**Background**
A small operator delivers the match ball to the centre spot at stadium openings and needs a tethered multirotor drone for the job. The drone carries the ball in over the pitch, lets it fall on command and lands again. Some events use a banner on a cord instead of the ball. About 25 aircraft will be built a year.

**Goals**
- Carry and drop a size 5 football: 220 mm across, up to 0.45 kg, held safely at 3 g. One person loads it while the aircraft stands.
- Carry and release a banner of the same weight on a cord in the ball's place.
- Hover with the ball for at least 8 minutes on one pack.
- Come down under control if one motor stops.
- Film the ball as it leaves, with two 5 V cameras: one 24 × 59 × 41 mm, one 24 mm cube.

**Constraints**
- At most 6 kg ready to fly, without the ball.
- Turning rotors stay within a 1.5 m circle. Standing height is at most 700 mm.
- Two people must be able to carry it, assembled, through a 1 m gate.
- It uses the operator's packs: 22.2 V, 8 Ah, 165 × 65 × 52 mm, 1.2 kg. Total draw is at most 3 kW.
- A 3 mm safety tether runs to a ground anchor and gives 25 m of reach. The aircraft's attachment must bear a 300 N snatch, and the line must stay clear of the ball.
- It lands on grass or concrete at up to 3 g, with or without the ball.
- It works outdoors, in dry weather and light showers.
- Parts and making should cost no more than €6,000 an aircraft. Processes and suppliers are open.

**Design reasoning**

**1. What the brief asks of the lift**

I plan for the brief's full 6 kg plus the ball: 6.45 kg × 9.81 = 63 N. The aircraft itself comes to about 5.7 kg. I want twice the weight in thrust for gusts and tether drag.

**2. Six rotors**

Four rotors of 25 N give 100 N, only 1.6 times the limit weight, and losing one drops the aircraft. Six give 150 N, or 2.4 times. If one stops, its opposite can idle and four still give 100 N.

- The motors stand on a 900 mm circle with 381 mm propellers, so the tips sweep 1.27 m.
- The arms rise 8°. Each motor also leans 3° sideways, so its thrust adds to its own drag torque and strengthens yaw.
- At 25 N the disc of 0.114 m² needs 239 W ideally. At 65 % efficiency and 7,000 rpm (733 rad/s) that is 0.50 N·m.
- The bought 4114 motor kit gives 0.54 N·m peak and 0.36 rated. Hover needs about 0.21 N·m by the same sum, so no reducer is needed. The 65 % is assumed, so the 25 N is to be measured.
- Six motors of 500 W make the 3 kW.

**3. The legs hold the ball**

A separate gripper would need its own actuator, and fixed legs would stay in the cameras' view. So each retracting leg carries a T-shaped cradle. With the legs down, 20° from plumb, two tails lie under the ball and four arms stand round it. Raising the legs to 90° lets it fall. The price is that the legs cannot be raised without dropping the ball.

- Each cradle is 3.42 mm aluminium strip, 10 mm wide. At 3 g it takes 7 N at up to 107 mm: 750 N·mm / 19.5 mm³ = 38 MPa.
- For loading, both cradles turn a quarter on their bushes, the ball goes in from the front, and they turn back. Ball plungers hold each position.
- The 360 mm legs leave 83 mm under the held ball, and the aircraft stands 591 mm high.

**4. A landing must not reach the servo gears**

At 3 g each leg takes 95 N, 123 mm outside its pivot. The link acts 25 mm from the pivot, so it carries 95 × 123 / 25 ≈ 467 N. With the leg down, the crank lies 6° past centre and the link rests on a stop screw. The thrust goes through an 8 mm axle into both cheeks, and the servo gives only torque.

To raise a leg of about 0.26 kg, even with all its mass taken at the skid, needs 0.92 N·m at the pivot. The crank turns about 1.6 times as fast as the leg at mid-stroke, so it needs 0.6 N·m. The servo is rated at 1.2 and peaks at 3.

**5. Side arms that fold for the gate**

Spread, even with the side propellers turned lengthwise, the aircraft is 0.96 m wide, which leaves only 20 mm each side in a 1 m gate. With the two side arms folded down 80° it is 0.83 m wide. The legs are down and the folded arms' propellers are turned lengthwise, to clear the ground.

Thrust presses each arm root's tail onto the yoke's floor: 25 N × 301 mm / 22 mm ≈ 340 N. The lock knob over the tail therefore bears only the arm's weight. All six roots are alike, but the front and rear arms fold only with the camera bars off.

**6. Phenolic laminate, chosen on cost**

Carbon sheet and tube are stiffer and stronger. The cost aim makes me use phenolic laminate for plates and tubes, except for the lower plate, the tray and its two rails. These bear the tether and are carbon.

- Arm tube, 25/23 mm, where it leaves the root: 25 N × 285 mm / 435 mm³ = 16 MPa. At the notch for the leads, 10 mm further in, it is about twice that if the root gives no help.
- Leg tube, 22/20 mm, below its socket: 32.5 N × 304 mm / 331 mm³ = 30 MPa.
- The arm is soft. At 7 GPa its tip rises about 5 mm at full thrust.

The hub is two 2 mm plates, 272 mm across and 36 mm apart, so the arms' bending becomes push and pull in the plates.

**7. Blades that fold without loading their bolts**

At 7,000 rpm an 11 g blade pulls about 516 N, 3 mm above the sleeve's seat: 1.55 N·m. The bolt clamps hub, sleeve and cover with about 2,400 N, which keeps the seat shut to about 2.3 N·m. The blade turns on the sleeve, and a wave washer gives it a light drag.

**8. Tray, tether and banner**

The battery tray hangs on two rails and slides 22 mm each way for balance. The tether's two eye bolts sit 148 mm behind the middle, so the line hangs behind the ball.

A 300 N snatch there pulls the rear posts down with 411 N and the front ones up with 111 N.

- Each rail, with the tray slid aft: 206 N × 52 mm / 88 mm³ = 122 MPa.
- The tray, beside its middle slot: 111 N × 127 mm / 187 mm³ = 75 MPa.
- The lower plate: 140 MPa by my estimate.

Phenolic bears about 100 MPa, and less beside a slot. So all three are woven carbon, ordered to bear 400 MPa in bending.

Under the nose, a small servo draws a 3 mm steel pin 12 mm out of a fork to free the banner's cord. The cord rubs on the pin with 14 N, and once the pin has left the front prong, the rear bore presses on it with about 21 N in all: (14 + 21) × 0.3 ≈ 11 N. The servo's 0.15 N·m rated and 0.4 peak give 12 and 33 N at 12 mm.

**9. Cameras on cross bars**

One bar joins the front arms and one the rear. Both cameras look inward and down, at the ball's path.

**10. Power and leads**

- 8 AWG leads and 150 A plugs, which are the isolator, feed the distribution board. The six controllers draw 6 × 22.5 = 135 A at most, each behind a 30 A fuse.
- A 200 A Hall sensor and a voltage divider on the distribution board tell the flight controller what the pack gives, over two cores of its power lead.
- The distribution board and the speed controllers are lacquered after soldering, with their plugs masked.
- Each arm's power pair and signal lead run inside the tube, under the hinge sleeve. They bow in the hub for slack and leave the folded tube by a notch over a rounded lip.
- Separate 7.4 V, 5 A regulators feed the leg servos, which stall at 3.6 A. The avionics and the cameras have their own 5 V supplies.

**Making 25 a year without tooling**

- Plates: routed from sheet, with rounded inner corners. The carbon's cut edges are sealed with resin, since bare fibre conducts.
- Tubes: sawn. Where cross holes must line up, they are drilled in one jig.
- Yokes, cranks, links, forks and heat sinks: milled 6061-T6, anodised. Links and leg sockets are hard anodised, since they turn on steel bushes.
- Motor bases and bells: turned, so that their seats run true to one another.
- Arm roots, motor mounts, saddles and housings: PA12 sintered from powder. This gives sloped seats and lead ways without moulds.
- Cradles: laser cut, rolled and powder coated.
- Bought: motor kits, rubber-sealed bearings, blades, splash-proof servos, plungers, plugs, radios and flight controller.

**Assembly and service**

1. Build the motors and screw them to their plates. Solder each controller's leads, lacquer its board and screw it to its heat sink.
2. Bond mount, tube and root, with the leads threaded through. Close the mount with four long screws.
3. Fit yokes, gear blocks, hangers and electronics to the lower plate.
4. Bolt in the arms, then fit the upper plate with its knobs, and the cover with its mast. The compass's lead goes through the cover's grommet before it gets its plug. It keeps a 100 mm loop inside the hub, so that it can be plugged in before the cover goes down.
5. Fit each servo cheek, then the leg, the link and the other cheek.
6. Slide in the rails, hang the tray, and clamp on the camera bars.
7. Strap in the battery, slide the tray for balance, and fit the propellers last.

For service, the cover opens on six screws, each arm unplugs at the hub, and each motor unplugs in its mount.

**Check against the brief**

- Ball, 0.45 kg at 3 g: the cradle's strip bears it at 38 MPa, and 5052-H32 yields at about 190. The hold in gusts and the drop are to be tested.
- Loading by one person: missed in safety until the stop switch named below is designed. The handling is to be tested.
- Banner release: to be tested. The pin needs about 11 N, close to the servo's rated 12 N, and more friction would call on its 33 N peak.
- 8 minutes: to be tested. Six rotors at 10.5 N need 390 W ideally, or about 860 W at 65 % in the rotors and 70 % in motors and controllers. With 30 W for the rest that is 890 W, and 80 % of 178 Wh gives 9.6 minutes.
- One motor stopped: thrust suffices, 100 N against 63 N. Control is to be tested.
- Filming: to be tested with the cameras' lenses.
- 6 kg: not shown, since the estimate of 5.7 kg leaves only 5 %: 5.5 kg of pieces and 0.2 kg of leads and parts on the boards. The first aircraft is to be weighed, and lightened if it is over.
- 1.5 m circle, 700 mm height, 1 m gate: met at 1.27 m, 591 mm and 0.83 m.
- Operator's pack: met in size, as the tray is drawn for 165 × 65 × 52 mm. The operator must still say whether it gives 2.9 kW / 22.2 V = 131 A, and through which plugs.
- 3 kW: met at rated current, 6 × 15 A × 22.2 V = 2.0 kW, but not shown at peak until a limit is set. Without one, all six motors at peak would alone draw 3.0 kW, or 3.4 kW from a full pack at 6 × 4.2 = 25.2 V, and the servos and avionics come on top. So the flight controller must hold the pack to 2.9 kW, with a sensor error within the 3 % left. That covers 6 × 21 A × 22.2 V = 2.80 kW for the motors, which still gives each its 0.50 N·m, and 0.08 kW for the rest with every servo stalled. It counts watts, not amperes, from the current sensor and the pack's voltage. How fast it cuts in is to be tested.
- Tether clear of the ball: met for the held ball when the line hangs plumb, 38 mm behind it (16 mm with the tray slid forward), or trails aft. Missed if it slopes forward under the aircraft by more than about 16° (7°), so the tail must stay toward the anchor, above all at the drop, when a ball that drifts aft by more than those 38 mm (16 mm) would touch a plumb line. The flight controller must be set to hold that heading itself, by compass and satellite, which is to be tested in a stadium. The reach is met by 25 m of 3 mm line below the swivel.
- 300 N snatch: met by the sums in section 8, at most 140 MPa in carbon that bears 400. If one leg of the bridle takes it all, that is 280 MPa. A pull on the first aircraft is to confirm it. Carbon also shields radio, so the range of the links is to be tested.
- 3 g landing: to be drop tested. The leg tube sees 30 MPa if both skids touch flat and together, twice that if one takes it all, and more again if only its tip touches. Then the leg tube sees at least 190 N × 202 mm / 331 mm³ = 116 MPa and the skid 190 N × 193 mm / 88 mm³ = 417 MPa. Phenolic bears about 100, so that landing is missed: both tubes must be made stronger.
- Showers: to be sprayed. Windows in the cover and the upper plate would let rain fall on the distribution board and the telemetry radio, so both are closed, and the compass's lead passes the cover in a rubber grommet. The upper plate reaches at least 125 mm from the middle, 29 mm above the board, whose edge lies at 56 mm. Only rain that slants more than 67° from plumb gets there, and the board is lacquered. The radio's outer corners are wetted from about 13°, so its case is taped shut. So are the cases of the two control receivers, which hang in the open on the front posts. The servos are in the open too and are ordered splash-proof. The larger camera and the battery plugs also hang there and still need covers. The cube camera sits in a pod, whose 1 mm joint must be taped. The mounts drain, their speed controllers are lacquered and the motor bearings are rubber-sealed. The hub's heat under the closed roof is to be measured.
- €6,000: not costed, which must be done before release. Phenolic, bought motor kits and tool-free processes serve it; the four carbon pieces cost more.
- Other trade-offs: soft arms, whose vibration is to be tested, and no stop button on the aircraft. A radio channel cuts the motors. That is too little for someone loading under six propellers: a switch worked from outside the rotors must cut motors and leg servos without the radio, and no single fault in it may stop them in flight. Until it is designed, the ball is loaded with the battery unplugged, since the legs hold it without current. Whoever then joins the plugs is still close to live rotors, so this doesn't replace the switch.

**To be done next**

The model that follows has no loader's switch yet. Items 1 to 4, 6 and 7 hold up its release, item 5 the first flight with a ball.

1. Design the loader's switch.
2. Pull the tether's eye bolts to 300 N.
3. Cover the larger camera and the battery plugs and tape the pod, then spray the aircraft and measure the hub's heat.
4. Set the power limit and test it with a full pack.
5. Set the heading hold and test it in a stadium.
6. Strengthen the skids and leg tubes, then do the drop test.
7. Cost the aircraft and weigh the first one.

design.py (build123d, millimetres) builds the pieces and their assembly, and ends with product, the parts list, where each made piece names the folder of its shop programs. Its other words: bodies: what moves as one, the first standing still; joins: how the copies of a body hold; joints: a tree, each at 0 in the pose drawn; stops: copies that meet at the end of a range; loops: pins that close a linkage; followers: pushed along until they touch; cables: drawn only; order: each copy with the way it comes from, and how far; show: about six seconds of the product at work; stands: false if it is held, hung or bolted down; yearly: how many are made in a year; spec: the ratings, loads, sizes and flows of such a product; drives: what moves each axis; tools: tool points with their payload; balances: it walks, flies, swims or balances. Part 1 of 4:

FILE: design.py
from math import acos, asin, atan, atan2, cos, degrees, hypot, pi, radians, sin, tan

from build123d import *


# Heights count from the arm hinges. The nose points to -x.
HUB_Z = 888
GLUE = 0.1  # bond line between machined faces, on the diameter
BOND = 0.15  # bond line in a printed socket, on the radius
CLEAR = {2: 2.4, 2.5: 2.9, 3: 3.4, 4: 4.5, 5: 5.5}  # clearance holes
TAP_DEPTH, PILOT = 8, 2.3  # the pilot hole takes a 2.9 thread-forming screw
PEG_HOLE, PEG_D, PEG_H = 4, 3.6, 2  # clocks a clamp on its tube
PLUNGER_D, PLUNGER_L, PLUNGER_BALL, PLUNGER_STROKE, PLUNGER_SUNK = 6, 7, 5, 1.6, 0.5  # ball plunger of the arm locks and cradles
DETENT_HOLE = 3.3  # its ball clicks into such a hole
DETENT_DEPTH = (PLUNGER_BALL - (PLUNGER_BALL**2 - DETENT_HOLE**2) ** 0.5) / 2

# Hub
PLATE_T, HUB_R, FLOOR_Z, ROOF_Z = 2, 136, -22, 14
UNDER_Z, TOP_Z = FLOOR_Z - PLATE_T, ROOF_Z + PLATE_T
UPPER_FLAT, HATCH_R, COVER_R, COVER_SCREW_R = 125, 74, 86, 81
COVER_SCREWS = (10, 60, 120, 180, 240, 300)  # one is out of step, so that the cover and its compass fit one way only
WINDOW_IN, WINDOW_OUT, WINDOW_W = 66, 96, (18, 30)
MAST_D, MAST_BORE, MAST_L, FOOT_D, FOOT_H, FOOT_FLOOR = 5, 3, 115, 18, 20, 9
ANTENNA_D, ANTENNA_Z, ANTENNA_BASE_H, ANTENNA_DOME_H, MAST_LEAD_X = 72, 143, 7, 8, -12
ANTENNA_SCREW_R, ANTENNA_SEAT_Z, ANTENNA_JOINT_Z = 27, 1.6, 3.6
COMPASS_LEAD_D, COMPASS_LEAD_AT = 2.5, (-5, 45)  # it passes the closed cover in a grommet
FOOT_DOWEL_X, MAST_PIN_D, MAST_PIN_ZS = 6, 1.5, (3.5, MAST_L - 3.5)  # a dowel and two cross pins keep the compass's heading
MODULE_W, MODULE_KEY, MODULE_PLAY, MODULE_RIM = 36, 6, 0.2, 1.2

# Arms: front right, front left, left, rear left, rear right, right
AZIMUTHS = (150, 210, 270, 330, 30, 90)
MOTOR_NUMBERS = (5, 3, 2, 6, 4, 1)
SPINS = (1, -1, 1, -1, 1, -1)  # 1 is anticlockwise from above
BLADE_PHASES = (65, 12, 45, 10, 20, 60)
RED_ARMS, FOLDING_ARMS = 2, (2, 5)
HINGE_R, ARM_L, DIHEDRAL, FOLD = 152, 301, 8, 80
INCLINE = 3  # each motor leans sideways to help the yaw
ARM_D, ARM_BORE, TUBE_START = 25, 23, -12
ROOT_W, ROOT_NOSE_R, ROOT_TAIL_R = 29, 15, 29
YOKE_BACK, YOKE_NOSE, YOKE_STEP, YOKE_FLOOR_T, YOKE_FLOOR_END = -44, 13, -17, 3, -8.9
YOKE_GAP, YOKE_W, YOKE_NOSE_W, YOKE_SCREW_Y, HINGE_HOLE = 29.3, 40, 35, 17.3, 4.1
YOKE_LOWER_HOLES = [(x, s * YOKE_SCREW_Y) for x in (-40, -22) for s in (-1, 1)]
YOKE_UPPER_HOLES = [(x, s * YOKE_SCREW_Y) for x in (-40, -32) for s in (-1, 1)]
HINGE_BORE, SLEEVE_PLAY = 6, 0.1  # the arm turns on a sleeve that its bolt clamps between the yoke's cheeks
BUNG_X, BUNG_T, ARM_LEADS = 20, 5, [((-3.7, -6), 3), ((3.7, -6), 3), ((0, -6), 2)]  # plus, minus, signal
NOTCH_W, NOTCH_X, LIP_T, LIP_Z = 16, -2, 2, -8.5  # the leads leave the folded tube by a notch, over a round lip of the root
WAVE_D, WAVE_BORE, WAVE_T, WAVE_H, WAVE_ROOM, WAVE_ROOM_D = 6.8, 3.2, 0.2, 1, 0.7, 7.4
KNOB_X, KNOB_BACK, KNOB_REACH, KNOB_W, KNOB_H, KNOB_LIFT, KNOB_SEAT = -35, 10, 26, 13, 14, 2, 7
KNOB_EDGE, KNOB_LEAD_IN, KNOB_BORE, KNOB_WELL, KNOB_SLOT_DEPTH = 1.2, 0.8, 3.2, 7.8, 7
KNOB_DETENT, KNOB_STOP_X, KNOB_STOP = 17, 14, (7, 5.5, 4)  # plunger and stop on the root's tail, from the knob's screw

# Motor mount, from the point where the motor's axis meets the tube's
MOUNT_D, MOUNT_BORE, MOUNT_LOW, MOUNT_TOP, MOUNT_SCREW_R = 60, 48, -7, 7, 26.5
SOCKET_END, TUBE_END, DOWEL_X, DOWEL_D = -62, -36, -50, 2
MOUNT_VENTS, MOUNT_VENT_W, MOUNT_VENT_H = (-90, 0, 90), 26, 6.5  # the motor breathes and rain drains here
MOUNT_SECTIONS = [(SOCKET_END, 29, 29, 0), (-52, 30, 29.5, 0), (-42, 33, 30, 0), (-32, 39, 29, 0), (-22, 47, 21, 1), (-10, 55, 9, 2)]  # x, width, height, centre
SINK_D, SINK_BASE, FIN_H, FIN_T, FIN_GAP, FIN_SLOTS, RIB_W = 58, 2, 5, 1.5, 4, 6, 6  # fins
ESC_D, BOARD_T, THERMAL_T, LAMP_X, LAMP_HOLE = 47, 1.6, 0.5, -20, 6.2
MOUNT_HOLES = [(MOUNT_SCREW_R * cos(radians(a)), MOUNT_SCREW_R * sin(radians(a))) for a in range(45, 360, 90)]
ESC_HOLES = [(0, s * MOUNT_HOLES[0][1]) for s in (-1, 1)]
ESC_Z, MOTOR_Z = MOUNT_LOW + THERMAL_T, MOUNT_TOP + PLATE_T
ESC_SUPPLY, ESC_SIGNAL = [(-17, 7), (-17, -7)], (-15, -13.5)  # plated holes
PHASES = [(17.5, y) for y in (-6, 0, 6)]
ESC_LEADS, ESC_LEAD_HOLE = ESC_SUPPLY + PHASES, 2
CAN_D, CAN_L, CAN_LEG, CAN_LIFT, CAN_X, CAN_PITCH = 10, 16, 3, 1, -15.5, 5  # the bulk capacitor lies in the mount's neck
CAN_WIRE, CAN_HOLE, CAN_HOLES = 0.8, 1, [(CAN_X, s * CAN_PITCH / 2) for s in (-1, 1)]
JOINT_ROOM, JOINT_ROOMS = 1.2, {4.6: [*ESC_LEADS, ESC_SIGNAL], 3: CAN_HOLES}  # room for the solder joints under the board, by diameter
MOTOR_PLUG, MOTOR_PLUG_AT, MOTOR_PLUG_PITCH = (20, 12, 5.2), (0.5, 0, 2), 3.5  # MR30

# Motor 4114, from its foot
MOTOR_PCD = 25
MOTOR_HOLES = [(MOTOR_PCD / 2 * cos(radians(a)), MOTOR_PCD / 2 * sin(radians(a))) for a in range(45, 360, 90)]
BASE_D, BASE_T, STATOR_SEAT_D, BASE_BORE, CLIP_ROOM_D = 46, 4.5, 19, 7.5, 18
VENT_IN, VENT_OUT, BASE_VENT_ANGLE, BELL_VENT_ANGLE, BELL_VENTS = 11.5, 20.5, 58, 30, 8
STATOR_D, STATOR_BORE, STATOR_Z, STATOR_H, SLOTS, POLES, COIL_END = 41, 14, 7.5, 14, 24, 22, 2.3
STATOR_TOP = STATOR_Z + STATOR_H
SHAFT_D, BEARING_D, BEARING_W, RACE_D, LOW_BEARING_Z = 4, 9, 4, 5.6, 2.5  # bearings 684, rubber-sealed
BEARING_GRIP = 0.008  # M7
SHIM_T, CLIP_T, CLIP_GROOVE_D, CLIP_GROOVE_W = 0.5, 0.6, 3.2, 0.65  # clip DIN 6799
CLIP_Z, SHAFT_LOW, SHAFT_TOP = LOW_BEARING_Z - SHIM_T - CLIP_T, 0.2, 32.5
RING_D, RING_BORE, RING_Z, RING_TOP, MAGNET_BORE = 46.5, 44.5, 5.5, 24.5, 41.5
BELL_SKIRT_Z, BELL_ROOF_Z, BELL_TOP, BELL_HUB_D, SEAT_D, SEAT_Z = 22.5, 25.5, 27.5, 19, 20, 29
TOP_CLIP_Z, CLIP_WELL_D = SEAT_Z - 0.7, 7.2  # this clip takes the thrust from the bell, and its well keeps it on
SHAFT_SEATS = [(SHAFT_D - 0.01, SHAFT_LOW, STATOR_TOP + 0.3), (SHAFT_D + 0.025, STATOR_TOP + 0.3, TOP_CLIP_Z), (SHAFT_D - 0.04, TOP_CLIP_Z, SHAFT_TOP)]  # bearings, bell, propeller hub
SEAT_HOLES = [(0, -6), (0, 6)]  # propeller seat: 4 pilot, two M3 12 apart

# Propeller 15 x 5.2 inch
PROP_R, PROP_PITCH, BLADE_PIVOT, BLADE_ROOT_D, BLADE_ROOT_T = 190.5, 132, 19, 13, 5
PROP_HUB_T, PROP_COVER_T, PROP_END_D, WASHER_T = 4, 2, 12, 0.5
BLADE_SECTIONS = [(46, 22, 3.6), (68, 31, 3.2), (95, 33, 2.7), (130, 28, 2.1), (165, 20, 1.5), (184, 13, 1.1), (PROP_R, 7, 0.8)]  # radius, chord, thickness
BLADE_EYE = 6  # the blade turns on a clamped sleeve
BLADE_WAVE_BORE, BLADE_WAVE_T, BLADE_WAVE_H, BLADE_WAVE_ROOM = 6.2, 0.25, 0.9, 0.5  # this spring presses it up on a PTFE washer, which gives it a light drag
BLADE_LAG, BLADE_LEAD = 129.5, 137  # how far a blade folds
BLADE_Z = SEAT_Z + PROP_HUB_T + BLADE_WAVE_ROOM
BLADE_SLEEVE_L = BLADE_WAVE_ROOM + BLADE_ROOT_T + WASHER_T
PROP_COVER_Z = SEAT_Z + PROP_HUB_T + BLADE_SLEEVE_L

# Landing gear of the right side, as (y, z)
PIVOT, LEG_L, LEG_DOWN, LEG_POSE, LEG_UP = (84, -82), 360, 20, 60, 90
CRANK_AT, CRANK_R, LINK_L, LUG = (107, -47), 16, 31, (20, -20)  # crank and link lie in line at both ends of the travel
PAST_CENTRE, STOP_ARM, STOP_HEAD_D = 6, 8.5, 5.5  # the aircraft's weight holds the link on a screw's head
CHEEK_X, CHEEK_T, LINK_FACE, LINK_T, LUG_T = 14, 3, -2, 3, 4
BLOCK_Y, BLOCK_L, BLOCK_H = 78, 36, 8
BLOCK_HOLES = [(x, BLOCK_Y + y) for x in (-8, 8) for y in (-13.5, 13.5)]
CHEEK_HOLES = [(BLOCK_Y + y, UNDER_Z - BLOCK_H / 2) for y in (-7.5, 7.5)]
SERVO_L, SERVO_W, SERVO_OFFSET = 40, 20, -10  # standard servo, splash-proof, holes 48 x 10
SERVO_HOLES = [(SERVO_OFFSET + x, y) for x in (-24, 24) for y in (-5, 5)]
STANDOFF, SPLINE_TOP, SPLINE_GRIP = 12, 12.5, 3.5  # from the servo's flange
AXLE_D, AXLE_L, AXLE_FLAT, AXLE_BUSH_D = 8, 38, 3.5, 10  # the crank's axle runs in both cheeks, so the servo gives only torque
CRANK_HUB_D, CRANK_T, LINK_END_D, LINK_BOW, LINK_NOTCH = 16, 8, 9, 6, (9.4, 2.6)
SERVO_X, AXLE_Z = -CHEEK_X - CHEEK_T - STANDOFF, SPLINE_TOP - SPLINE_GRIP
CRANK_Z = LINK_FACE - CRANK_T - SERVO_X
PIVOT_D, LINK_EYE, RUNNING = 7, 5, 0.08  # hard anodising takes 0.025 of the play
LEG_D, LEG_BORE, SOCKET_SHOULDER, SPIGOT_L, SPIGOT_BORE, SOCKET_BOLT_Z = 22, 20, -26, 30, 15, -42
SOCKET_WINDOW, SOCKET_WINDOW_Z = 12, -15.5
LEAD_HOLE_D, LEAD_IN_Z, LEAD_OUT_Z = 5, -80, -308  # for the skid lamps
LEG_GROMMETS = [(0, LEAD_IN_Z), (0, LEAD_OUT_Z), (180, LEAD_OUT_Z)]
TEE_D, TEE_H, TEE_L, TEE_SLEEVE_D, TEE_FLOOR, TEE_BOLT_Z, BOLT_HOLE = 26, 36, 44, 16, 9, 22, 3.2
ROD_D, ROD_BORE = 12, 10  # skids, rails and cross bars
SKID_L, PAD_D, PAD_L, PAD_FLOOR = 460, 26, 34, 10
SIGN_L, SIGN_H, SIGN_LOW, CLIP_X, CLIP_SCREW_Z = 370, 46, 2, 168, 17
SKID_LAMP_D, SKID_LAMP_Z, SKID_LAMP_XS = 26, 29, [-112.5 + 45 * i for i in range(5)]
BALL_D, BALL_KG, BALL_HELD_Z, BALL_DRIFT = 220, 0.45, -240, 60  # size 5, at its heaviest
CRADLE_Y, CRADLE_W, CRADLE_T, CRADLE_R, CRADLE_FLAT, CRADLE_ARC, TAIL_TIP = 113, 10, 3.42, 96, 14, 82, 11
# To load the standing aircraft, both cradles are turned a quarter, tails aft; the ball goes in from the front and they are turned back round it
CRADLE_BORE, CRADLE_PLAY, CRADLE_BUSH_FLANGE, CRADLE_BUSH_SINK, CRADLE_DETENT_R, CRADLE_DETENTS = 10, 0.2, (14, 1.2), 8.96, 10.5, (0, 180, 270)
CRADLE_BUSH_L = CRADLE_T + CRADLE_PLAY + CRADLE_BUSH_FLANGE[1]
SADDLE_Z, CLAMP_L, CLAMP_WALL, CLAMP_GAP, EAR_T, EAR_OUT = -152, 16, 3, 1, 4, 7

# Rails, tray and battery
RAIL_Y, RAIL_Z, RAIL_L, HANGER_X, HANGER_T, HANGER_SCREW, EYE_D = 50, -36, 230, 55, 8, 9.5, 17
POST_X, POST_W, POST_NECK, PINCH_Y, EAR_H, SLIT = 85, 12, 9, 11.5, 6, 2.2
TRAY_Z, TRAY_NOSE, TRAY_TAIL, TRAY_W, TRAY_END_W = -119, -178, 158, 116, 56
TRAY_T = 4
TRAY_TOP = TRAY_Z + TRAY_T
BATTERY, BATTERY_X, MAT_T = (165, 65, 52), 32, 2
STRAP_XS, STRAP_W, STRAP_T = (0, 70), 20, 1.5
POSTS = [(x, y) for x in (-POST_X, POST_X) for y in (-RAIL_Y, RAIL_Y)]
EYES, EYE_Z, EYE_RING, EYE_WIRE, EYE_SHANK = [(148, -20), (148, 20)], 12, 15, 4, 14  # on the tray's tail, so that the bridle hangs behind ball and cradles
SLING_HOLE = (-124, -19)

# Sling release under the tray's nose
FORK_X, FORK_L, FORK_W, FORK_H, FORK_SLOT, FORK_PRONG, FORK_FOOT, FOOT_T = -168, 25, 10, 30, 7, 5, 9, 4
SLING_X = FORK_X + FORK_PRONG + FORK_SLOT / 2
FORK_HOLES = [(FORK_X - 5, 0), (FORK_X + FORK_L + 5, 0)]
PIN_D, PIN_BORE, PIN_Z, PIN_EYE_X, PIN_L, PIN_SEAT, CARRIER_NOSE, CARRIER_T = 3, 3.1, -127, -131, 30, 5, 10.5, 6
PIN_SEAT_D = PIN_D + 0.03
HORN_R, HORN_T, HORN_WEB, HORN_SWING, RELEASE_LINK_L, RELEASE_EYE = 12, 3.8, 1.2, 60, 17, 3.5
RELEASE_Z = PIN_Z - CARRIER_T / 2
HORN_FACE = TRAY_TOP - RELEASE_Z
MINI_L, MINI_W, MINI_OFFSET, NUT_PLATE_T = 23, 12, 5.5, 4  # micro servo, splash-proof, holes 28 apart
MINI_HOLES = [(MINI_OFFSET + x, 0) for x in (-14, 14)]
MINI_AT = (PIN_EYE_X + RELEASE_LINK_L + HORN_R * sin(radians(HORN_SWING / 2)), HORN_R * cos(radians(HORN_SWING / 2)))

# Electronics between the plates
PDB_D, SPACER_H, DAMPER_H, PLUG_R, PLUG_L = 112, 5, 10, 44, 24
PLUG_PIN_R, PLUG_PITCH = 42, 5  # XT30
PDB_HOLES = [(x, y) for x in (-19, 19) for y in (-33, 33)]
PDB_Z = FLOOR_Z + SPACER_H
DECK_Z = PDB_Z + BOARD_T + DAMPER_H
BATTERY_PADS, CONTROLLER_HEADERS = [(45, -7), (45, 7)], {"power": (-41, 5.5), "servos": (-41, -6)}
BATTERY_LEAD_D, BATTERY_PAD_HOLE, LEAD_BOW = 6, 4.4, 19
GRIP_X = BATTERY_PADS[0][0] + LEAD_BOW
GRIP_HOLES = [(GRIP_X - 3, y) for y in (-9, 9)]
HEADER_R, SERVO_HEADERS, LAMP_HEADERS, CAMERA_HEADERS, RELEASE_HEADER = 50, (120, 300), (60, 240), (46, 226), 180
CONTROLLER, PORT_PITCH, PORT_END, PORT_H, PORT_DEPTH = (54, 39, 15), 1.25, 4.5, 4.3, 3  # JST GH sockets
PORTS = {  # the way each faces, its place along that side, its pins
    "power": (180, -4.5, 6), "servos": (180, 6, 4), "satellite": (90, 5, 6), "radio": (270, -5, 6), "receiver 1": (270, -17, 3), "receiver 2": (90, 17, 3),
    "motor 1": (90, -7, 2), "motor 2": (270, 7, 2), "motor 3": (180, 14, 2), "motor 4": (0, 14, 2), "motor 5": (180, -14, 2), "motor 6": (0, -14, 2),
}
RADIO, RADIO_R, RADIO_AZIMUTH = (24, 38, 18), 113, 240
RECEIVER, RECEIVERS = (28, 12, 40), [(-88, s * 62, -67) for s in (-1, 1)]  # one on each front post

# Cross bars and cameras
BAR_X, BAR_Z, BAR_L, BAR_SOCKET_L, BAR_CLAMP_AT = 325, 25, 324, 20, 215
CAMERA, CAMERA_TILT, CAMERA_DROP, FRAME_T, FRAME_EAR, FRAME_BARB, FRAME_PLAY = (24, 59, 41), 30, 33, 2, 4.5, 0.7, 0.5
POD_D, POD_WALL, POD_FACE, POD_TILT, LENS_D = 76, 1.6, 33, 20, 14
POD_OPENINGS = [(180, 55, (7.5, 7), 0), (155, 40, (20, 2), -70)]  # to the camera's button and microphone: round the lens, down from it, size, slant
POD_SCREW_Y, POD_SEAT, POD_PEG_X, POD_LEAD_Z = 26, 4, 22, 9.5
VIDEO_D, TIE_W, TIE_T, ARM_TIES, BAR_TIE = 2, 2.5, 1, (60, 170), 100  # the cameras' leads

# Tether, as (x, z)
BRIDLE_ENDS, SPLICE, SWIVEL_AT = [(375, -264), (358, -264)], (362, -335), (354, -490)
CORD_D, GUSSET_HEMS = 3, [((341, -206), (366, -246)), ((304, -208), (344, -246))]

MIN_Z, MAX_Z = (Align.CENTER, Align.CENTER, Align.MIN), (Align.CENTER, Align.CENTER, Align.MAX)


def polar(r, angle):
    return r * cos(radians(angle)), r * sin(radians(angle))


def tangent(first, second):
    """The line on the right of two circles, each (centre, radius): where it touches the first and the second."""
    run = Vector(second[0]) - Vector(first[0])
    normal = degrees(atan2(run.Y, run.X) - acos((first[1] - second[1]) / run.length))
    return [tuple(map(sum, zip(centre, polar(r, normal)))) for centre, r in (first, second)]


def turned(*profile):
    """A solid of revolution about z through (radius, z) corners."""
    with BuildPart() as p:
        with BuildSketch(Plane.XZ):
            Polygon(*profile, align=None)
        revolve(axis=Axis.Z)
    return p.part


def sleeve(d, bore, length):
    with BuildPart() as p:
        with BuildSketch():
            Circle(d / 2)
            Circle(bore / 2, mode=Mode.SUBTRACT)
        extrude(amount=length)
    return p.part


def make_plain_bush(d, bore, length):
    return turned((bore / 2, 0), (d / 2 - 0.3, 0), (d / 2, 0.3), (d / 2, length - 0.3), (d / 2 - 0.3, length), (bore / 2, length))


def vents(count, angle, corner):
    """A ring of sector windows."""
    with BuildSketch() as one:
        Circle(VENT_OUT)
        Circle(VENT_IN, mode=Mode.SUBTRACT)
        Polygon((0, 0), polar(2 * VENT_OUT, -angle / 2), polar(2 * VENT_OUT, angle / 2), align=None, mode=Mode.INTERSECT)
        fillet(one.vertices(), corner)
    with BuildSketch() as ring:
        with PolarLocations(0, count):
            add(one.sketch)
    return ring.sketch


def window(inner, outer, widths, corner):
    """A tapered window along x."""
    with BuildSketch() as s:
        Polygon((inner, -widths[0] / 2), (outer, -widths[1] / 2), (outer, widths[1] / 2), (inner, widths[0] / 2), align=None)
        fillet(s.vertices(), corner)
    return s.sketch


def round_the_hub(points):
    """Points given from an arm's hinge, at all six arms."""
    return [(Rot(0, 0, a) * Pos(HINGE_R + x, y)).position for a in AZIMUTHS for x, y in points]


def lug_pin(leg_angle):
    a = radians(leg_angle)
    return PIVOT[0] + LUG[0] * cos(a) - LUG[1] * sin(a), PIVOT[1] + LUG[0] * sin(a) + LUG[1] * cos(a)


def crank_angle(leg_angle):
    """The crank's direction from +y for a leg that stands so far from plumb."""
    dy, dz = (p - c for p, c in zip(lug_pin(leg_angle), CRANK_AT))
    reach = hypot(dy, dz)
    return degrees(atan2(dz, dy) + acos(min((CRANK_R**2 + reach**2 - LINK_L**2) / (2 * CRANK_R * reach), 1)))


def leg_stop():
    """The stop screw's place on the leg: it touches the link's flank with the crank past centre."""
    throw = polar(CRANK_R, crank_angle(LEG_DOWN) - PAST_CENTRE)
    reach = hypot(*(c + t - p for c, t, p in zip(CRANK_AT, throw, PIVOT)))
    lug_r, lug_angle = hypot(*LUG), degrees(atan2(LUG[1], LUG[0]))
    along = lug_angle + 180 - degrees(acos((lug_r**2 + LINK_L**2 - reach**2) / (2 * lug_r * LINK_L)))
    return tuple(map(sum, zip(LUG, polar(STOP_ARM, along), polar((LINK_END_D + STOP_HEAD_D) / 2, along + 90))))


def port(name):
    """The mouth of a socket on the flight controller; +x points out of it."""
    facing, along, _ = PORTS[name]
    return Rot(0, 0, facing) * Pos(CONTROLLER[facing // 90 % 2] / 2, along, CONTROLLER[2] / 2)


# ---------------------------------------------------------------- hub

def make_lower_plate():
    with BuildPart() as p:
        with BuildSketch() as s:
            Circle(HUB_R)
            with PolarLocations(HUB_R + 62, 6):
                Circle(70, mode=Mode.SUBTRACT)
            fillet(s.vertices(), 12)
            with PolarLocations(0, 6):
                add(window(WINDOW_IN, WINDOW_OUT, WINDOW_W, 6), mode=Mode.SUBTRACT)
            Circle(24, mode=Mode.SUBTRACT)
            with Locations(*round_the_hub(YOKE_LOWER_HOLES)):
                Circle(CLEAR[2.5] / 2, mode=Mode.SUBTRACT)
            hangers = [(s * HANGER_X, t * RAIL_Y + y) for s in (-1, 1) for t in (-1, 1) for y in (-HANGER_SCREW, HANGER_SCREW)]
            with Locations(*PDB_HOLES, *GRIP_HOLES, *hangers, *[(x, t * y) for x, y in BLOCK_HOLES for t in (-1, 1)]):
                Circle(CLEAR[3] / 2, mode=Mode.SUBTRACT)
        extrude(amount=PLATE_T)
    return p.part


def make_upper_plate():
    with BuildPart() as p:
        with BuildSketch() as s:
            RegularPolygon(UPPER_FLAT, 6, major_radius=False)
            Circle(HUB_R, mode=Mode.INTERSECT)
            fillet(s.vertices(), 12)
            Circle(HATCH_R, mode=Mode.SUBTRACT)
            with Locations(*round_the_hub(YOKE_UPPER_HOLES)):
                Circle(CLEAR[2.5] / 2, mode=Mode.SUBTRACT)
            with Locations(*round_the_hub([(KNOB_X, 0)])):
                Circle(1.55, mode=Mode.SUBTRACT)
            with Locations(*[polar(COVER_SCREW_R, a) for a in COVER_SCREWS]):
                Circle(2.1, mode=Mode.SUBTRACT)  # for the broaching nuts
        extrude(amount=PLATE_T)
    return p.part


def make_hub_cover():
    with BuildPart() as p:
        with BuildSketch():
            Circle(COVER_R)
            with Locations(COMPASS_LEAD_AT):
                Circle(LEAD_HOLE_D / 2, mode=Mode.SUBTRACT)
            with Locations((0, 0), *[polar(COVER_SCREW_R, a) for a in COVER_SCREWS]):
                Circle(CLEAR[3] / 2, mode=Mode.SUBTRACT)
            with Locations((FOOT_DOWEL_X, 0)):
                Circle((DOWEL_D + GLUE) / 2, mode=Mode.SUBTRACT)
        extrude(amount=PLATE_T)
    return p.part


def make_mast_foot():
    r = MAST_D / 2 + GLUE / 2
    with BuildPart() as p:
        add(turned((1.5, 0), (FOOT_D / 2, 0), (FOOT_D / 2, 2), (4.5, 6), (4.5, FOOT_H - 0.5), (4, FOOT_H), (r + 0.3, FOOT_H), (r, FOOT_H - 0.3), (r, FOOT_FLOOR), (1.5, FOOT_FLOOR)))
        with Locations((FOOT_DOWEL_X, 0)):
            Cylinder((DOWEL_D + GLUE) / 2, 6, align=MIN_Z, mode=Mode.SUBTRACT)
        with Locations((0, 0, FOOT_FLOOR + MAST_PIN_ZS[0])):
            Cylinder((MAST_PIN_D + GLUE) / 2, FOOT_D, rotation=(90, 0, 0), mode=Mode.SUBTRACT)
    return p.part


def make_mast():
    with BuildPart() as p:
        add(sleeve(MAST_D, MAST_BORE, MAST_L))
        with Locations(*[(0, 0, z) for z in MAST_PIN_ZS]):
            Cylinder((MAST_PIN_D + GLUE) / 2, 2 * MAST_D, rotation=(90, 0, 0), mode=Mode.SUBTRACT)
    return p.part


def module_outline(margin=0):
    """A square with one corner cut off, which keys it."""
    with BuildSketch() as s:
        Rectangle(MODULE_W + 2 * margin, MODULE_W + 2 * margin)
        chamfer(s.vertices().group_by(Axis.X)[-1].sort_by(Axis.Y)[-1], MODULE_KEY + 2 * margin * tan(pi / 8) / 2**0.5)
        fillet(s.vertices(), 3 + margin)
    return s.sketch


def make_antenna_base():
    r, socket = ANTENNA_D / 2, MAST_D / 2 + BOND
    roof = TOP_Z + PLATE_T + FOOT_FLOOR + MAST_L - ANTENNA_Z
    with BuildPart() as p:
        add(turned((0, roof), (socket, roof), (socket, -10.5), (socket + 0.5, -11), (4.5, -11), (4.5, -3), (8, 0), (r - 4, 0), (r, 3), (r, ANTENNA_BASE_H), (r - 1.6, ANTENNA_BASE_H), (r - 1.6, 3.8), (r - 4.6, 1.6), (0, 1.6)))
        with PolarLocations(ANTENNA_SCREW_R, 3):
            Cylinder(3.4, ANTENNA_JOINT_Z, align=MIN_Z)
            Cylinder(1.25, ANTENNA_JOINT_Z, align=MIN_Z, mode=Mode.SUBTRACT)
            Cylinder(2.3, ANTENNA_SEAT_Z, align=MIN_Z, mode=Mode.SUBTRACT)
        with BuildSketch(Plane.XY.offset(ANTENNA_SEAT_Z)):
            add(module_outline(MODULE_PLAY + MODULE_RIM))
            add(module_outline(MODULE_PLAY), mode=Mode.SUBTRACT)
        extrude(amount=2)
        with Locations((MAST_LEAD_X, 0)):
            Cylinder(2.2, 6, mode=Mode.SUBTRACT)
        with Locations((0, 0, roof - MAST_L + MAST_PIN_ZS[1])):
            Cylinder((MAST_PIN_D + GLUE) / 2, 12, rotation=(90, 0, 0), mode=Mode.SUBTRACT)
    return p.part


def make_antenna_dome():
    r = ANTENNA_D / 2
    with BuildPart() as p:
        with BuildSketch(Plane.XZ):
            with BuildLine():
                ThreePointArc((r, 0), (r - 1.5, 3.8), (r - 5, 6))
                RadiusArc((r - 5, 6), (0, ANTENNA_DOME_H), -250)
                Polyline((0, ANTENNA_DOME_H), (0, 0), (r, 0))
            make_face()
        revolve(axis=Axis.Z)
        add(turned((0, 0), (r - 1.8, 0), (r - 3, 3), (r - 6, 4.4), (0, ANTENNA_DOME_H - 1.8)), mode=Mode.SUBTRACT)
        with Locations((0, 0, ANTENNA_JOINT_Z - ANTENNA_BASE_H)), PolarLocations(ANTENNA_SCREW_R, 3):
            Cylinder(2.8, 9, align=MIN_Z)
            Cylinder(0.85, 8.2, align=MIN_Z, mode=Mode.SUBTRACT)
    return p.part


def make_satellite_module():
    with BuildPart() as p:
        extrude(module_outline(), amount=3)
        with Locations((0, 0, 3)):
            Box(25, 25, 4, align=MIN_Z)
    return p.part


# ---------------------------------------------------------------- arm

def make_yoke():
    with BuildPart() as p:
        with BuildSketch(Plane.XZ) as side:
            Polygon((YOKE_BACK, FLOOR_Z), (0, FLOOR_Z), (YOKE_NOSE, FLOOR_Z + 7), (YOKE_NOSE, ROOF_Z), (YOKE_BACK, ROOF_Z), align=None)
            fillet(side.vertices().filter_by(lambda v: v.X > YOKE_BACK), 4)
            with Locations((-31, -4)):
                SlotOverall(20, 11, mode=Mode.SUBTRACT)
            Circle(HINGE_HOLE / 2, mode=Mode.SUBTRACT)
        extrude(amount=YOKE_W / 2, both=True)
        with Locations(*[(YOKE_STEP + 20, s * (YOKE_NOSE_W / 2 + 5)) for s in (-1, 1)]):
            Box(40, 10, 60, mode=Mode.SUBTRACT)
        with Locations((0, 0, FLOOR_Z + YOKE_FLOOR_T)):
            Box(100, YOKE_GAP, 40, align=MIN_Z, mode=Mode.SUBTRACT)
        with BuildSketch(Plane.XY.offset(FLOOR_Z)):
            with Locations((YOKE_FLOOR_END + 20, 0)):
                RectangleRounded(40, YOKE_GAP, 8)  # the folded arm stops here
        extrude(amount=YOKE_FLOOR_T, mode=Mode.SUBTRACT)
        with Locations(*[(x, y, FLOOR_Z) for x, y in YOKE_LOWER_HOLES]):
            Cylinder(1.25, TAP_DEPTH, align=MIN_Z, mode=Mode.SUBTRACT)
        with Locations(*[(x, y, ROOF_Z) for x, y in YOKE_UPPER_HOLES]):
            Cylinder(1.25, TAP_DEPTH, align=MAX_Z, mode=Mode.SUBTRACT)
    return p.part


def notch(width, start):
    """Open toward the hub, round at its other end."""
    with BuildSketch() as s:
        with Locations((NOTCH_X, 0)):
            Circle(width / 2)
            Rectangle(NOTCH_X - start, width, align=(Align.MAX, Align.CENTER))
    return s.sketch


def make_arm_root():
    """Thrust presses the tail on the yoke's floor; the knob lies over its top, against a stop, and the plunger keeps it there."""
    low, top = FLOOR_Z + YOKE_FLOOR_T, TOP_Z + KNOB_LIFT
    along_tube = Plane.YZ.rotated((0, -DIHEDRAL, 0))
    r = ARM_D / 2 + BOND
    with BuildPart() as p:
        with BuildSketch(Plane.XZ):
            Polygon((-ROOT_TAIL_R, low), (-8, low), (4, -14), (2, 14), (-12, top), (-ROOT_TAIL_R, top), align=None)
            Circle(ROOT_TAIL_R, mode=Mode.INTERSECT)
            Circle(ROOT_NOSE_R)
        extrude(amount=ROOT_W / 2, both=True)
        with BuildSketch(along_tube):
            Circle(ROOT_W / 2 - 0.2)
        extrude(amount=ROOT_NOSE_R + 1)
        with Locations(along_tube):
            add(turned((0, TUBE_START), (r, TUBE_START), (r, ROOT_NOSE_R + 0.5), (r + 0.5, ROOT_NOSE_R + 1), (0, ROOT_NOSE_R + 1)), mode=Mode.SUBTRACT)
        with BuildSketch(along_tube.offset(TUBE_START)):
            with Locations((0, -10)):
                RectangleRounded(19, 39, 6)  # the leads' way, open below for the fold
        extrude(amount=-ROOT_TAIL_R, mode=Mode.SUBTRACT)
        with BuildPart(mode=Mode.PRIVATE) as lip:
            extrude(notch(NOTCH_W - 2 * BOND, TUBE_START).moved(Pos(0, 0, LIP_Z)), amount=-ARM_D / 2 - 1 - LIP_Z)
            extrude(notch(NOTCH_W - 2 * LIP_T, TUBE_START), amount=-ARM_D, mode=Mode.SUBTRACT)
            fillet(lip.edges().group_by(Axis.Z)[-1].filter_by(lambda e: e.center().X > TUBE_START + 1), 0.9)
            Cylinder(r + 1, ARM_D, rotation=(0, 90, 0), mode=Mode.INTERSECT)
        add(lip.part, rotation=(0, -DIHEDRAL, 0))
        extrude(notch(NOTCH_W - 2 * LIP_T, -ROOT_TAIL_R).moved(Rot(0, -DIHEDRAL, 0)), amount=-ARM_D, mode=Mode.SUBTRACT)
        Cylinder((HINGE_BORE + SLEEVE_PLAY) / 2, ROOT_W, rotation=(90, 0, 0), mode=Mode.SUBTRACT)
        with Locations((KNOB_X + KNOB_DETENT, 0, top)):
            Cylinder(PLUNGER_D / 2 + BOND, PLUNGER_SUNK + PLUNGER_L, align=MAX_Z, mode=Mode.SUBTRACT)
        with Locations((KNOB_X + KNOB_STOP_X, -KNOB_W / 2, top)):
            Box(*KNOB_STOP, align=(Align.MIN, Align.MAX, Align.MIN))
    return p.part


def make_hinge_sleeve():
    return make_plain_bush(HINGE_BORE - SLEEVE_PLAY, HINGE_HOLE, YOKE_GAP - SLEEVE_PLAY)


def make_plunger():
    """Sunk below z = 0; its lip keeps the ball in, and its spring is not drawn"""
    r, bore, top = PLUNGER_D / 2, PLUNGER_BALL / 2 + 0.02, -PLUNGER_SUNK
    lip = ((PLUNGER_BALL / 2) ** 2 - (PLUNGER_BALL / 2 - PLUNGER_STROKE - 0.2) ** 2) ** 0.5
    return turned((0, top - PLUNGER_L), (r - 0.3, top - PLUNGER_L), (r, top - PLUNGER_L + 0.3), (r, top), (lip, top), (lip, top - 0.2), (bore, top - 0.2), (bore, top - PLUNGER_BALL), (0, top - PLUNGER_BALL))


def make_plunger_ball():
    with BuildPart() as p:
        with Locations((0, 0, DETENT_DEPTH - PLUNGER_BALL / 2)):
            Sphere(PLUNGER_BALL / 2)
    return p.part


def make_arm_tube(spin):
    with BuildPart() as p:
        with BuildSketch(Plane.YZ.offset(TUBE_START)):
            Circle(ARM_D / 2)
            Circle(ARM_BORE / 2, mode=Mode.SUBTRACT)
        extrude(amount=ARM_L + TUBE_END - TUBE_START)
        Cylinder(HINGE_BORE / 2, ARM_D + 2, rotation=(90, 0, 0), mode=Mode.SUBTRACT)
        extrude(notch(NOTCH_W, TUBE_START), amount=-ARM_D, mode=Mode.SUBTRACT)
        with Locations(Pos(ARM_L + DOWEL_X, 0, 0) * Rot(spin * INCLINE, 0, 0)):
            Cylinder(DOWEL_D / 2 + GLUE / 2, ARM_D, align=MAX_Z, mode=Mode.SUBTRACT)
    return p.part


def make_lock_knob():
    """Its lock nut is set so that the nose lies on the root's tail and the foot's heel on the plate."""
    with BuildPart() as p:
        with BuildSketch(Plane.XY.offset(KNOB_LIFT)):
            with Locations(((KNOB_REACH - KNOB_BACK) / 2, 0)):
                RectangleRounded(KNOB_REACH + KNOB_BACK, KNOB_W, 5)
        extrude(amount=KNOB_H - KNOB_LIFT)
        chamfer(p.edges().group_by(Axis.Z)[-1], KNOB_EDGE)
        chamfer(p.edges().group_by(Axis.Z)[0], KNOB_LEAD_IN)  # rides up on the root's tail
        with BuildSketch():
            RectangleRounded(2 * (KNOB_BACK - KNOB_EDGE), KNOB_W - 2 * KNOB_EDGE, 5 - KNOB_EDGE)
        extrude(amount=KNOB_LIFT)
        Cylinder(KNOB_BORE / 2, KNOB_H, align=MIN_Z, mode=Mode.SUBTRACT)
        Cylinder(WAVE_ROOM_D / 2, WAVE_ROOM, align=MIN_Z, mode=Mode.SUBTRACT)
        with Locations((KNOB_DETENT, 0)):
            Cylinder(DETENT_HOLE / 2, KNOB_H, align=MIN_Z, mode=Mode.SUBTRACT)
        with Locations((0, 0, KNOB_SEAT)):
            Cylinder(KNOB_WELL / 2, KNOB_H, align=MIN_Z, mode=Mode.SUBTRACT)
        with BuildSketch(Plane.XY.offset(KNOB_H)):
            with Locations((14.5, 0)):
                SlotOverall(16, 6)
        extrude(amount=-KNOB_SLOT_DEPTH, mode=Mode.SUBTRACT)
    return p.part


def make_wave_washer(d, bore, thickness, height):
    """At its free height; the knob or the blade flattens it to its room."""
    half = d / 2 + 0.1
    with BuildPart() as p:
        with BuildSketch(Plane.XZ):
            with BuildLine():
                ThreePointArc((-half, 0), (0, height - thickness), (half, 0))
                ThreePointArc((-half, thickness), (0, height), (half, thickness))
                Line((-half, 0), (-half, thickness))
                Line((half, 0), (half, thickness))
            make_face()
        extrude(amount=d, both=True)
        add(sleeve(d, bore, height), mode=Mode.INTERSECT)
    return p.part


def make_lead_clamp():
    """A soft bung in the tube that grips the leads beyond the hinge."""
    with BuildPart() as p:
        with BuildSketch():
            Circle(ARM_BORE / 2 + 0.1)
            for at, d in ARM_LEADS:
                with Locations(at):
                    Circle(d / 2, mode=Mode.SUBTRACT)
        extrude(amount=BUNG_T)
    return p.part


def make_motor_mount():
    r = ARM_D / 2 + BOND
    with BuildPart() as p:
        for x, width, height, centre in MOUNT_SECTIONS:
            with BuildSketch(Plane.YZ.offset(x)):
                with Locations((0, centre)):
                    Ellipse(width / 2 + 0.01, height / 2 - 0.01, rotation=0)
        loft()
        with Locations((0, 0, MOUNT_TOP)):
            Cylinder(MOUNT_D / 2 + 0.4, 20, align=MIN_Z, mode=Mode.SUBTRACT)
        with Locations((0, 0, MOUNT_LOW)):
            Cylinder(SINK_D / 2 + 0.4, 20, align=MAX_Z, mode=Mode.SUBTRACT)
            Cylinder(MOUNT_D / 2, MOUNT_TOP - MOUNT_LOW, align=MIN_Z)
        Cylinder(MOUNT_BORE / 2, 40, mode=Mode.SUBTRACT)
        with Locations(Plane.YZ):
            add(turned((0, SOCKET_END), (r + 0.5, SOCKET_END), (r, SOCKET_END + 0.5), (r, TUBE_END), (0, TUBE_END)), mode=Mode.SUBTRACT)
        with BuildSketch(Plane.YZ.offset(TUBE_END)):
            with Locations((0, 2)):
                RectangleRounded(20, 14, 2)  # the leads' way
            Rectangle(CAN_D + 1, ARM_D, align=(Align.CENTER, Align.MAX))  # the capacitor comes in from below
        extrude(amount=18, mode=Mode.SUBTRACT)
        with Locations(*[Rot(0, 0, a) * Pos(MOUNT_D / 2, 0, MOUNT_LOW) for a in MOUNT_VENTS]):
            Box(24, MOUNT_VENT_W, MOUNT_VENT_H, align=MIN_Z, mode=Mode.SUBTRACT)
        with Locations(*MOUNT_HOLES):
            Cylinder(CLEAR[2.5] / 2, 20, mode=Mode.SUBTRACT)
        with Locations((DOWEL_X, 0, 0)):
            Cylinder(DOWEL_D / 2 + GLUE / 2, 20, align=MAX_Z, mode=Mode.SUBTRACT)
    return p.part


def make_motor_plate():
    with BuildPart() as p:
        with BuildSketch():
            Circle(MOUNT_D / 2)
            Circle(5, mode=Mode.SUBTRACT)
            add(vents(4, BASE_VENT_ANGLE, 2), mode=Mode.SUBTRACT)
            with Locations(*MOUNT_HOLES):
                Circle(CLEAR[2.5] / 2, mode=Mode.SUBTRACT)
            with Locations(*MOTOR_HOLES):
                Circle(CLEAR[3] / 2, mode=Mode.SUBTRACT)
        extrude(amount=PLATE_T)
    return p.part


def fin_slots():
    """Centre lines of the heat sink's slots: between the two screw ribs, and one outside each."""
    pitch = FIN_GAP + FIN_T
    inner = [(i - (FIN_SLOTS - 1) / 2) * pitch for i in range(FIN_SLOTS)]
    return inner + [s * (inner[-1] + FIN_GAP + RIB_W) for s in (-1, 1)]


def make_heat_sink():
    with BuildPart() as p:
        Cylinder(SINK_D / 2, SINK_BASE + FIN_H, align=MAX_Z)
        with Locations(*[(0, y, -SINK_BASE) for y in fin_slots()]):
            Box(SINK_D, FIN_GAP, FIN_H, align=MAX_Z, mode=Mode.SUBTRACT)
        with Locations(*MOUNT_HOLES):
            Cylinder(1.25, 20, mode=Mode.SUBTRACT)
        with Locations(*ESC_HOLES):
            Cylinder(1, 20, mode=Mode.SUBTRACT)
        with Locations((LAMP_X, 0)):
            Cylinder(LAMP_HOLE / 2, 20, mode=Mode.SUBTRACT)
        for d, places in JOINT_ROOMS.items():
            with Locations(*places):
                Cylinder(d / 2, JOINT_ROOM, align=MAX_Z, mode=Mode.SUBTRACT)
    return p.part


def make_thermal_pad():
    with BuildPart() as p:
        with BuildSketch():
            Circle(ESC_D / 2)
            with Locations(*ESC_HOLES):
                Circle(1.2, mode=Mode.SUBTRACT)
            with Locations((CAN_X + 2, 0)):
                RectangleRounded(15, 19, 2, align=(Align.MAX, Align.CENTER), mode=Mode.SUBTRACT)  # lamp, capacitor and supply leads
            with Locations(*PHASES, ESC_SIGNAL):
                Circle(max(JOINT_ROOMS) / 2, mode=Mode.SUBTRACT)
        extrude(amount=THERMAL_T)
    return p.part


def make_speed_controller():
    with BuildPart() as p:
        with BuildSketch():
            Circle(ESC_D / 2)
            with Locations(*ESC_HOLES):
                Circle(1.1, mode=Mode.SUBTRACT)
            with Locations(*ESC_LEADS):
                Circle(ESC_LEAD_HOLE / 2, mode=Mode.SUBTRACT)
            with Locations(*CAN_HOLES):
                Circle(CAN_HOLE / 2, mode=Mode.SUBTRACT)
        extrude(amount=BOARD_T)
    return p.part


def make_bulk_capacitor():
    """Lies toward -x on a bead of silicone, its legs bent down through the board, whose top is z = 0."""
    z = CAN_LIFT + CAN_D / 2
    with BuildPart() as p:
        with BuildSketch(Plane.YZ.offset(-CAN_LEG)):
            with Locations((0, z)):
                Circle(CAN_D / 2)
        extrude(amount=-CAN_L)
        fillet(p.edges().filter_by(GeomType.CIRCLE), 0.6)
        for _, y in CAN_HOLES:
            with BuildLine(Plane.XZ.offset(-y)) as leg:
                FilletPolyline((0, -BOARD_T - 0.6), (0, z), (-CAN_LEG - 1, z), radius=1.5)
            with BuildSketch(Plane((0, y, -BOARD_T - 0.6))) as wire:
                Circle(CAN_WIRE / 2)
            sweep(wire.sketch, leg.line)
    return p.part


def make_motor_plug():
    """MR30 plug and socket, which pull apart to take the motor off; drawn mated as one piece"""
    length, width, height = MOTOR_PLUG
    with BuildPart() as p:
        with BuildSketch(Plane.YZ) as s:
            Rectangle(width, height)
            chamfer(s.vertices().group_by(Axis.X)[-1], 1.2)
        extrude(amount=length / 2, both=True)
    return p.part


def make_arm_lamp():
    """A 5 mm LED on its stand-off, so that it shows below the fins."""
    with BuildPart() as p:
        Cylinder(2.9, 4, align=MIN_Z)
        Cylinder(2.5, 11.6, align=MIN_Z)
        fillet(p.edges().sort_by(Axis.Z)[-1], 2.4)
    return p.part


# ---------------------------------------------------------------- motor and propeller

def make_motor_base():
    seat, tube, bore = (BEARING_D - BEARING_GRIP) / 2, (STATOR_BORE - GLUE / 2) / 2, BASE_BORE / 2
    with BuildPart() as p:
        add(turned((CLIP_ROOM_D / 2, 0), (BASE_D / 2 - 0.5, 0), (BASE_D / 2, 0.5), (BASE_D / 2, BASE_T), (STATOR_SEAT_D / 2, BASE_T), (STATOR_SEAT_D / 2, STATOR_Z),
                   (tube, STATOR_Z), (tube, STATOR_TOP - 0.5), (tube - 0.5, STATOR_TOP), (seat + 0.3, STATOR_TOP), (seat, STATOR_TOP - 0.3), (seat, STATOR_TOP - BEARING_W),
                   (bore, STATOR_TOP - BEARING_W), (bore, LOW_BEARING_Z + BEARING_W), (seat, LOW_BEARING_Z + BEARING_W),
                   (seat, LOW_BEARING_Z), (seat + 0.3, LOW_BEARING_Z - 0.3), (CLIP_ROOM_D / 2, LOW_BEARING_Z - 0.3)))
        extrude(vents(4, BASE_VENT_ANGLE, 2), amount=BASE_T, mode=Mode.SUBTRACT)
        with Locations(*MOTOR_HOLES):
            Cylinder(1.5, BASE_T, align=MIN_Z, mode=Mode.SUBTRACT)
    return p.part


def make_stator():
    with BuildPart() as p:
        with BuildSketch():
            Circle(STATOR_D / 2)
            with PolarLocations(STATOR_D / 2 - 1, SLOTS, start_angle=180 / SLOTS):
                Rectangle(3, 1.4, mode=Mode.SUBTRACT)
            Circle(STATOR_D / 2 - 1.2, mode=Mode.SUBTRACT)
            with PolarLocations(STATOR_D / 2 - 5, SLOTS):
                Rectangle(9, 1.6)
            Circle(VENT_IN + 0.5)
            Circle(STATOR_BORE / 2, mode=Mode.SUBTRACT)
        extrude(amount=STATOR_H)
    return p.part


def make_winding():
    """24 coils round the teeth; their wires and the links between them are drawn as one solid"""
    inner, outer = VENT_IN + 0.7, STATOR_D / 2 - 1.5
    with BuildPart() as coil:
        with BuildSketch(Plane.YZ.offset(inner)):
            with Locations((0, STATOR_H / 2)):
                SlotOverall(STATOR_H + 2 * COIL_END, 3.1, rotation=90)
                Rectangle(1.6, STATOR_H, mode=Mode.SUBTRACT)
        extrude(amount=outer - inner)
    with BuildPart() as p:
        with PolarLocations(0, SLOTS):
            add(coil.part)
        with Locations((0, 0, -1.6)):
            add(sleeve(2 * outer - 1, 2 * outer - 5, 1.2))
    return p.part


def make_magnet_ring():
    with BuildPart() as p:
        with BuildSketch():
            Circle((RING_BORE - GLUE) / 2)
            Circle(MAGNET_BORE / 2, mode=Mode.SUBTRACT)
            with PolarLocations(MAGNET_BORE / 2, POLES):
                Rectangle(2.2, 1, mode=Mode.SUBTRACT)
        extrude(amount=BELL_SKIRT_Z - STATOR_Z)  # up to the bell's rim, which locates it
    return p.part


def make_flux_ring():
    return sleeve(RING_D, RING_BORE, RING_TOP - RING_Z)


def make_bell():
    pilot, skirt, bore = (RING_BORE - GLUE / 2) / 2, RING_BORE / 2 - 1.3, SHAFT_D / 2
    with BuildPart() as p:
        add(turned((bore + 0.2, STATOR_TOP), (RACE_D / 2, STATOR_TOP), (RACE_D / 2, BELL_SKIRT_Z), (pilot - 0.3, BELL_SKIRT_Z), (pilot, BELL_SKIRT_Z + 0.3), (pilot, RING_TOP),
                   (RING_D / 2, RING_TOP), (RING_D / 2, BELL_TOP - 1.5), (RING_D / 2 - 1.5, BELL_TOP), (SEAT_D / 2, BELL_TOP), (SEAT_D / 2, SEAT_Z),
                   (CLIP_WELL_D / 2, SEAT_Z), (CLIP_WELL_D / 2, TOP_CLIP_Z), (bore, TOP_CLIP_Z), (bore, STATOR_TOP + 0.2)))
        with Locations((0, 0, BELL_SKIRT_Z)):
            add(sleeve(2 * skirt, BELL_HUB_D, BELL_ROOF_Z - BELL_SKIRT_Z), mode=Mode.SUBTRACT)
        extrude(vents(BELL_VENTS, BELL_VENT_ANGLE, 2), amount=SEAT_Z, mode=Mode.SUBTRACT)
        with Locations(*SEAT_HOLES):
            Cylinder(1.5, SEAT_Z, align=MIN_Z, mode=Mode.SUBTRACT)
    return p.part


def make_motor_shaft():
    (slip, _, step), (tight, _, _), (pilot, _, _) = [(d / 2, low, high) for d, low, high in SHAFT_SEATS]
    groove, groove_top = CLIP_GROOVE_D / 2, CLIP_Z + CLIP_GROOVE_W
    upper_top = TOP_CLIP_Z + CLIP_T
    upper = upper_top - CLIP_GROOVE_W
    return turned((0, SHAFT_LOW), (slip - 0.3, SHAFT_LOW), (slip, SHAFT_LOW + 0.3), (slip, CLIP_Z), (groove, CLIP_Z), (groove, groove_top), (slip, groove_top),
                  (slip, step), (tight, step), (tight, upper), (groove, upper), (groove, upper_top), (pilot, upper_top), (pilot, SHAFT_TOP - 0.3), (pilot - 0.3, SHAFT_TOP), (0, SHAFT_TOP))


def make_bearing_spacer():
    return sleeve(RACE_D, SHAFT_D + 0.1, STATOR_TOP - LOW_BEARING_Z - 2 * BEARING_W)


def make_clip():
    with BuildPart() as p:
        with BuildSketch():
            Circle(3.5)
            Circle(CLIP_GROOVE_D / 2, mode=Mode.SUBTRACT)
            Polygon((0, -1.3), (4, -1.6), (4, 1.6), (0, 1.3), align=None, mode=Mode.SUBTRACT)
        extrude(amount=CLIP_T)
    return p.part


def prop_outline(waist):
    with BuildSketch() as s:
        SlotCenterToCenter(2 * BLADE_PIVOT, PROP_END_D)
        Circle(waist / 2)
        fillet(s.vertices().filter_by(lambda v: abs(v.X) < waist / 2 - 0.1), 6)
    return s.sketch


def make_prop_hub():
    with BuildPart() as p:
        with BuildSketch():
            add(prop_outline(SEAT_D))
            Circle(SHAFT_D / 2, mode=Mode.SUBTRACT)
            with Locations(*SEAT_HOLES):
                Circle(1.6, mode=Mode.SUBTRACT)
            with Locations((-BLADE_PIVOT, 0), (BLADE_PIVOT, 0)):
                Circle(1.5, mode=Mode.SUBTRACT)
        extrude(amount=PROP_HUB_T)
    return p.part

def make_prop_cover():
    with BuildPart() as p:
        with BuildSketch():
            add(prop_outline(16))
            Circle(3, mode=Mode.SUBTRACT)
            with Locations(*SEAT_HOLES):
                Circle(1.25, mode=Mode.SUBTRACT)  # the key's way to the propeller screws
            with Locations((-BLADE_PIVOT, 0), (BLADE_PIVOT, 0)):
                Circle(1.6, mode=Mode.SUBTRACT)
        extrude(amount=PROP_COVER_T)
    return p.part


def make_blade(spin):
    """Cambered sections, each set to the pitch of its radius."""
    mid = BLADE_ROOT_T / 2
    stations = [(BLADE_PIVOT + 3, 10, BLADE_ROOT_T - 0.6, 0, 0), (BLADE_PIVOT + 11, 12, BLADE_ROOT_T - 0.8, 0, 0)]
    stations += [(r, chord, t, atan(PROP_PITCH / (2 * pi * r)), 0.04) for r, chord, t in BLADE_SECTIONS]
    with BuildPart() as p:
        for r, chord, t, pitch, camber in stations:
            ring = []
            for a in range(0, 360, 30):
                u, v = polar(1, a)
                y, z = u * chord / 2, v * t / 2 * (1 + 6 * camber * u) + camber * chord * (0.5 - u * u)
                ring.append((spin * (y * cos(pitch) - z * sin(pitch)), mid + y * sin(pitch) + z * cos(pitch)))
            with BuildSketch(Plane.YZ.offset(r - BLADE_PIVOT)):
                with BuildLine():
                    Spline(*ring, periodic=True)
                make_face()
        loft()
        Cylinder(BLADE_ROOT_D / 2, BLADE_ROOT_T, align=MIN_Z)
        Cylinder(BLADE_EYE / 2, BLADE_ROOT_T, align=MIN_Z, mode=Mode.SUBTRACT)
    return p.part


def make_blade_sleeve():
    """The bolt, at 1.3 N m, clamps hub, sleeve and cover into one fork, so its thread takes neither the blade's pull nor its bending."""
    return sleeve(BLADE_EYE - SLEEVE_PLAY, 3.1, BLADE_SLEEVE_L)


# ---------------------------------------------------------------- landing gear

def make_gear_block():
    with BuildPart() as p:
        with BuildSketch():
            RectangleRounded(2 * CHEEK_X, BLOCK_L, 2)
            SlotOverall(22, 7, rotation=90, mode=Mode.SUBTRACT)
            with Locations(*[(x, y - BLOCK_Y) for x, y in BLOCK_HOLES]):
                Circle(1.5, mode=Mode.SUBTRACT)
        extrude(amount=-BLOCK_H)
        with Locations(*[(0, y - BLOCK_Y, z - UNDER_Z) for y, z in CHEEK_HOLES]):
            Cylinder(1.5, 2 * CHEEK_X, rotation=(0, 90, 0), mode=Mode.SUBTRACT)
    return p.part


def make_gear_cheek():
    inner, outer = BLOCK_Y - BLOCK_L / 2, CRANK_AT[0] + 21
    with BuildPart() as p:
        with BuildSketch() as s:
            Polygon((inner, UNDER_Z), (inner + 2, -62), (PIVOT[0] - 7, PIVOT[1] - 11), (PIVOT[0] + 9, PIVOT[1] - 11), (outer, -60), (outer, -30), (104, -30), (98, UNDER_Z), align=None)
            fillet(s.vertices(), 4)
            with Locations(CRANK_AT):
                Circle(AXLE_BUSH_D / 2, mode=Mode.SUBTRACT)
                with Locations((2 * SERVO_OFFSET, 0)):
                    SlotOverall(SERVO_W, 14, rotation=90, mode=Mode.SUBTRACT)
            with Locations(*CHEEK_HOLES, *[(CRANK_AT[0] + y, CRANK_AT[1] + z) for y, z in SERVO_HOLES]):
                Circle(CLEAR[3] / 2, mode=Mode.SUBTRACT)
            with Locations(PIVOT):
                Circle(HINGE_HOLE / 2, mode=Mode.SUBTRACT)
        extrude(amount=CHEEK_T)
    return p.part


def make_leg_servo():
    """The top of the flange lies at z = 0."""
    with BuildPart() as p:
        with BuildSketch(Plane.XY.offset(-29.5)):
            with Locations((SERVO_OFFSET, 0)):
                RectangleRounded(SERVO_L, SERVO_W, 2)
        extrude(amount=37)
        with BuildSketch():
            with Locations((SERVO_OFFSET, 0)):
                RectangleRounded(SERVO_L + 14, SERVO_W - 1, 2)
            with Locations(*SERVO_HOLES):
                Circle(1.7, mode=Mode.SUBTRACT)
        extrude(amount=-2.5)
        Cylinder(6.5, 8.5, align=MIN_Z)
        Cylinder(3, 8.5, align=MIN_Z, mode=Mode.SUBTRACT)
    return p.part


def make_spline(top, thread):
    """A servo's output shaft, tapped for the horn's screw; its spline and the socket's are drawn plain"""
    r = thread - 0.03
    return turned((0, 0), (r, 0), (r, top), (thread / 2, top), (thread / 2, top - 7), (0, top - 7))


def make_standoff():
    with BuildPart() as p:
        with BuildSketch():
            RegularPolygon(2.75, 6, major_radius=False, rotation=30)
            Circle(1.5, mode=Mode.SUBTRACT)
        extrude(amount=STANDOFF)
    return p.part


def make_crank_axle():
    """Sits on the servo's spline; its flat lies toward -x."""
    r = (AXLE_D - RUNNING / 2) / 2
    with BuildPart() as p:
        add(turned((2.97, 0), (r - 0.3, 0), (r, 0.3), (r, AXLE_L - 0.5), (r - 0.5, AXLE_L), (1.6, AXLE_L), (1.6, SPLINE_GRIP), (2.97, SPLINE_GRIP)))
        with Locations((-AXLE_FLAT, 0, CRANK_Z - AXLE_Z)):
            Box(2, AXLE_D, CRANK_T, align=(Align.MAX, Align.CENTER, Align.MIN), mode=Mode.SUBTRACT)
    return p.part


def make_axle_bush():
    """Its flange lies on z = 0."""
    r, bore = AXLE_BUSH_D / 2, (AXLE_D + RUNNING / 2) / 2
    return turned((bore, -CHEEK_T), (r - 0.3, -CHEEK_T), (r, 0.3 - CHEEK_T), (r, 0), (7.5, 0), (7.5, 1), (bore, 1))
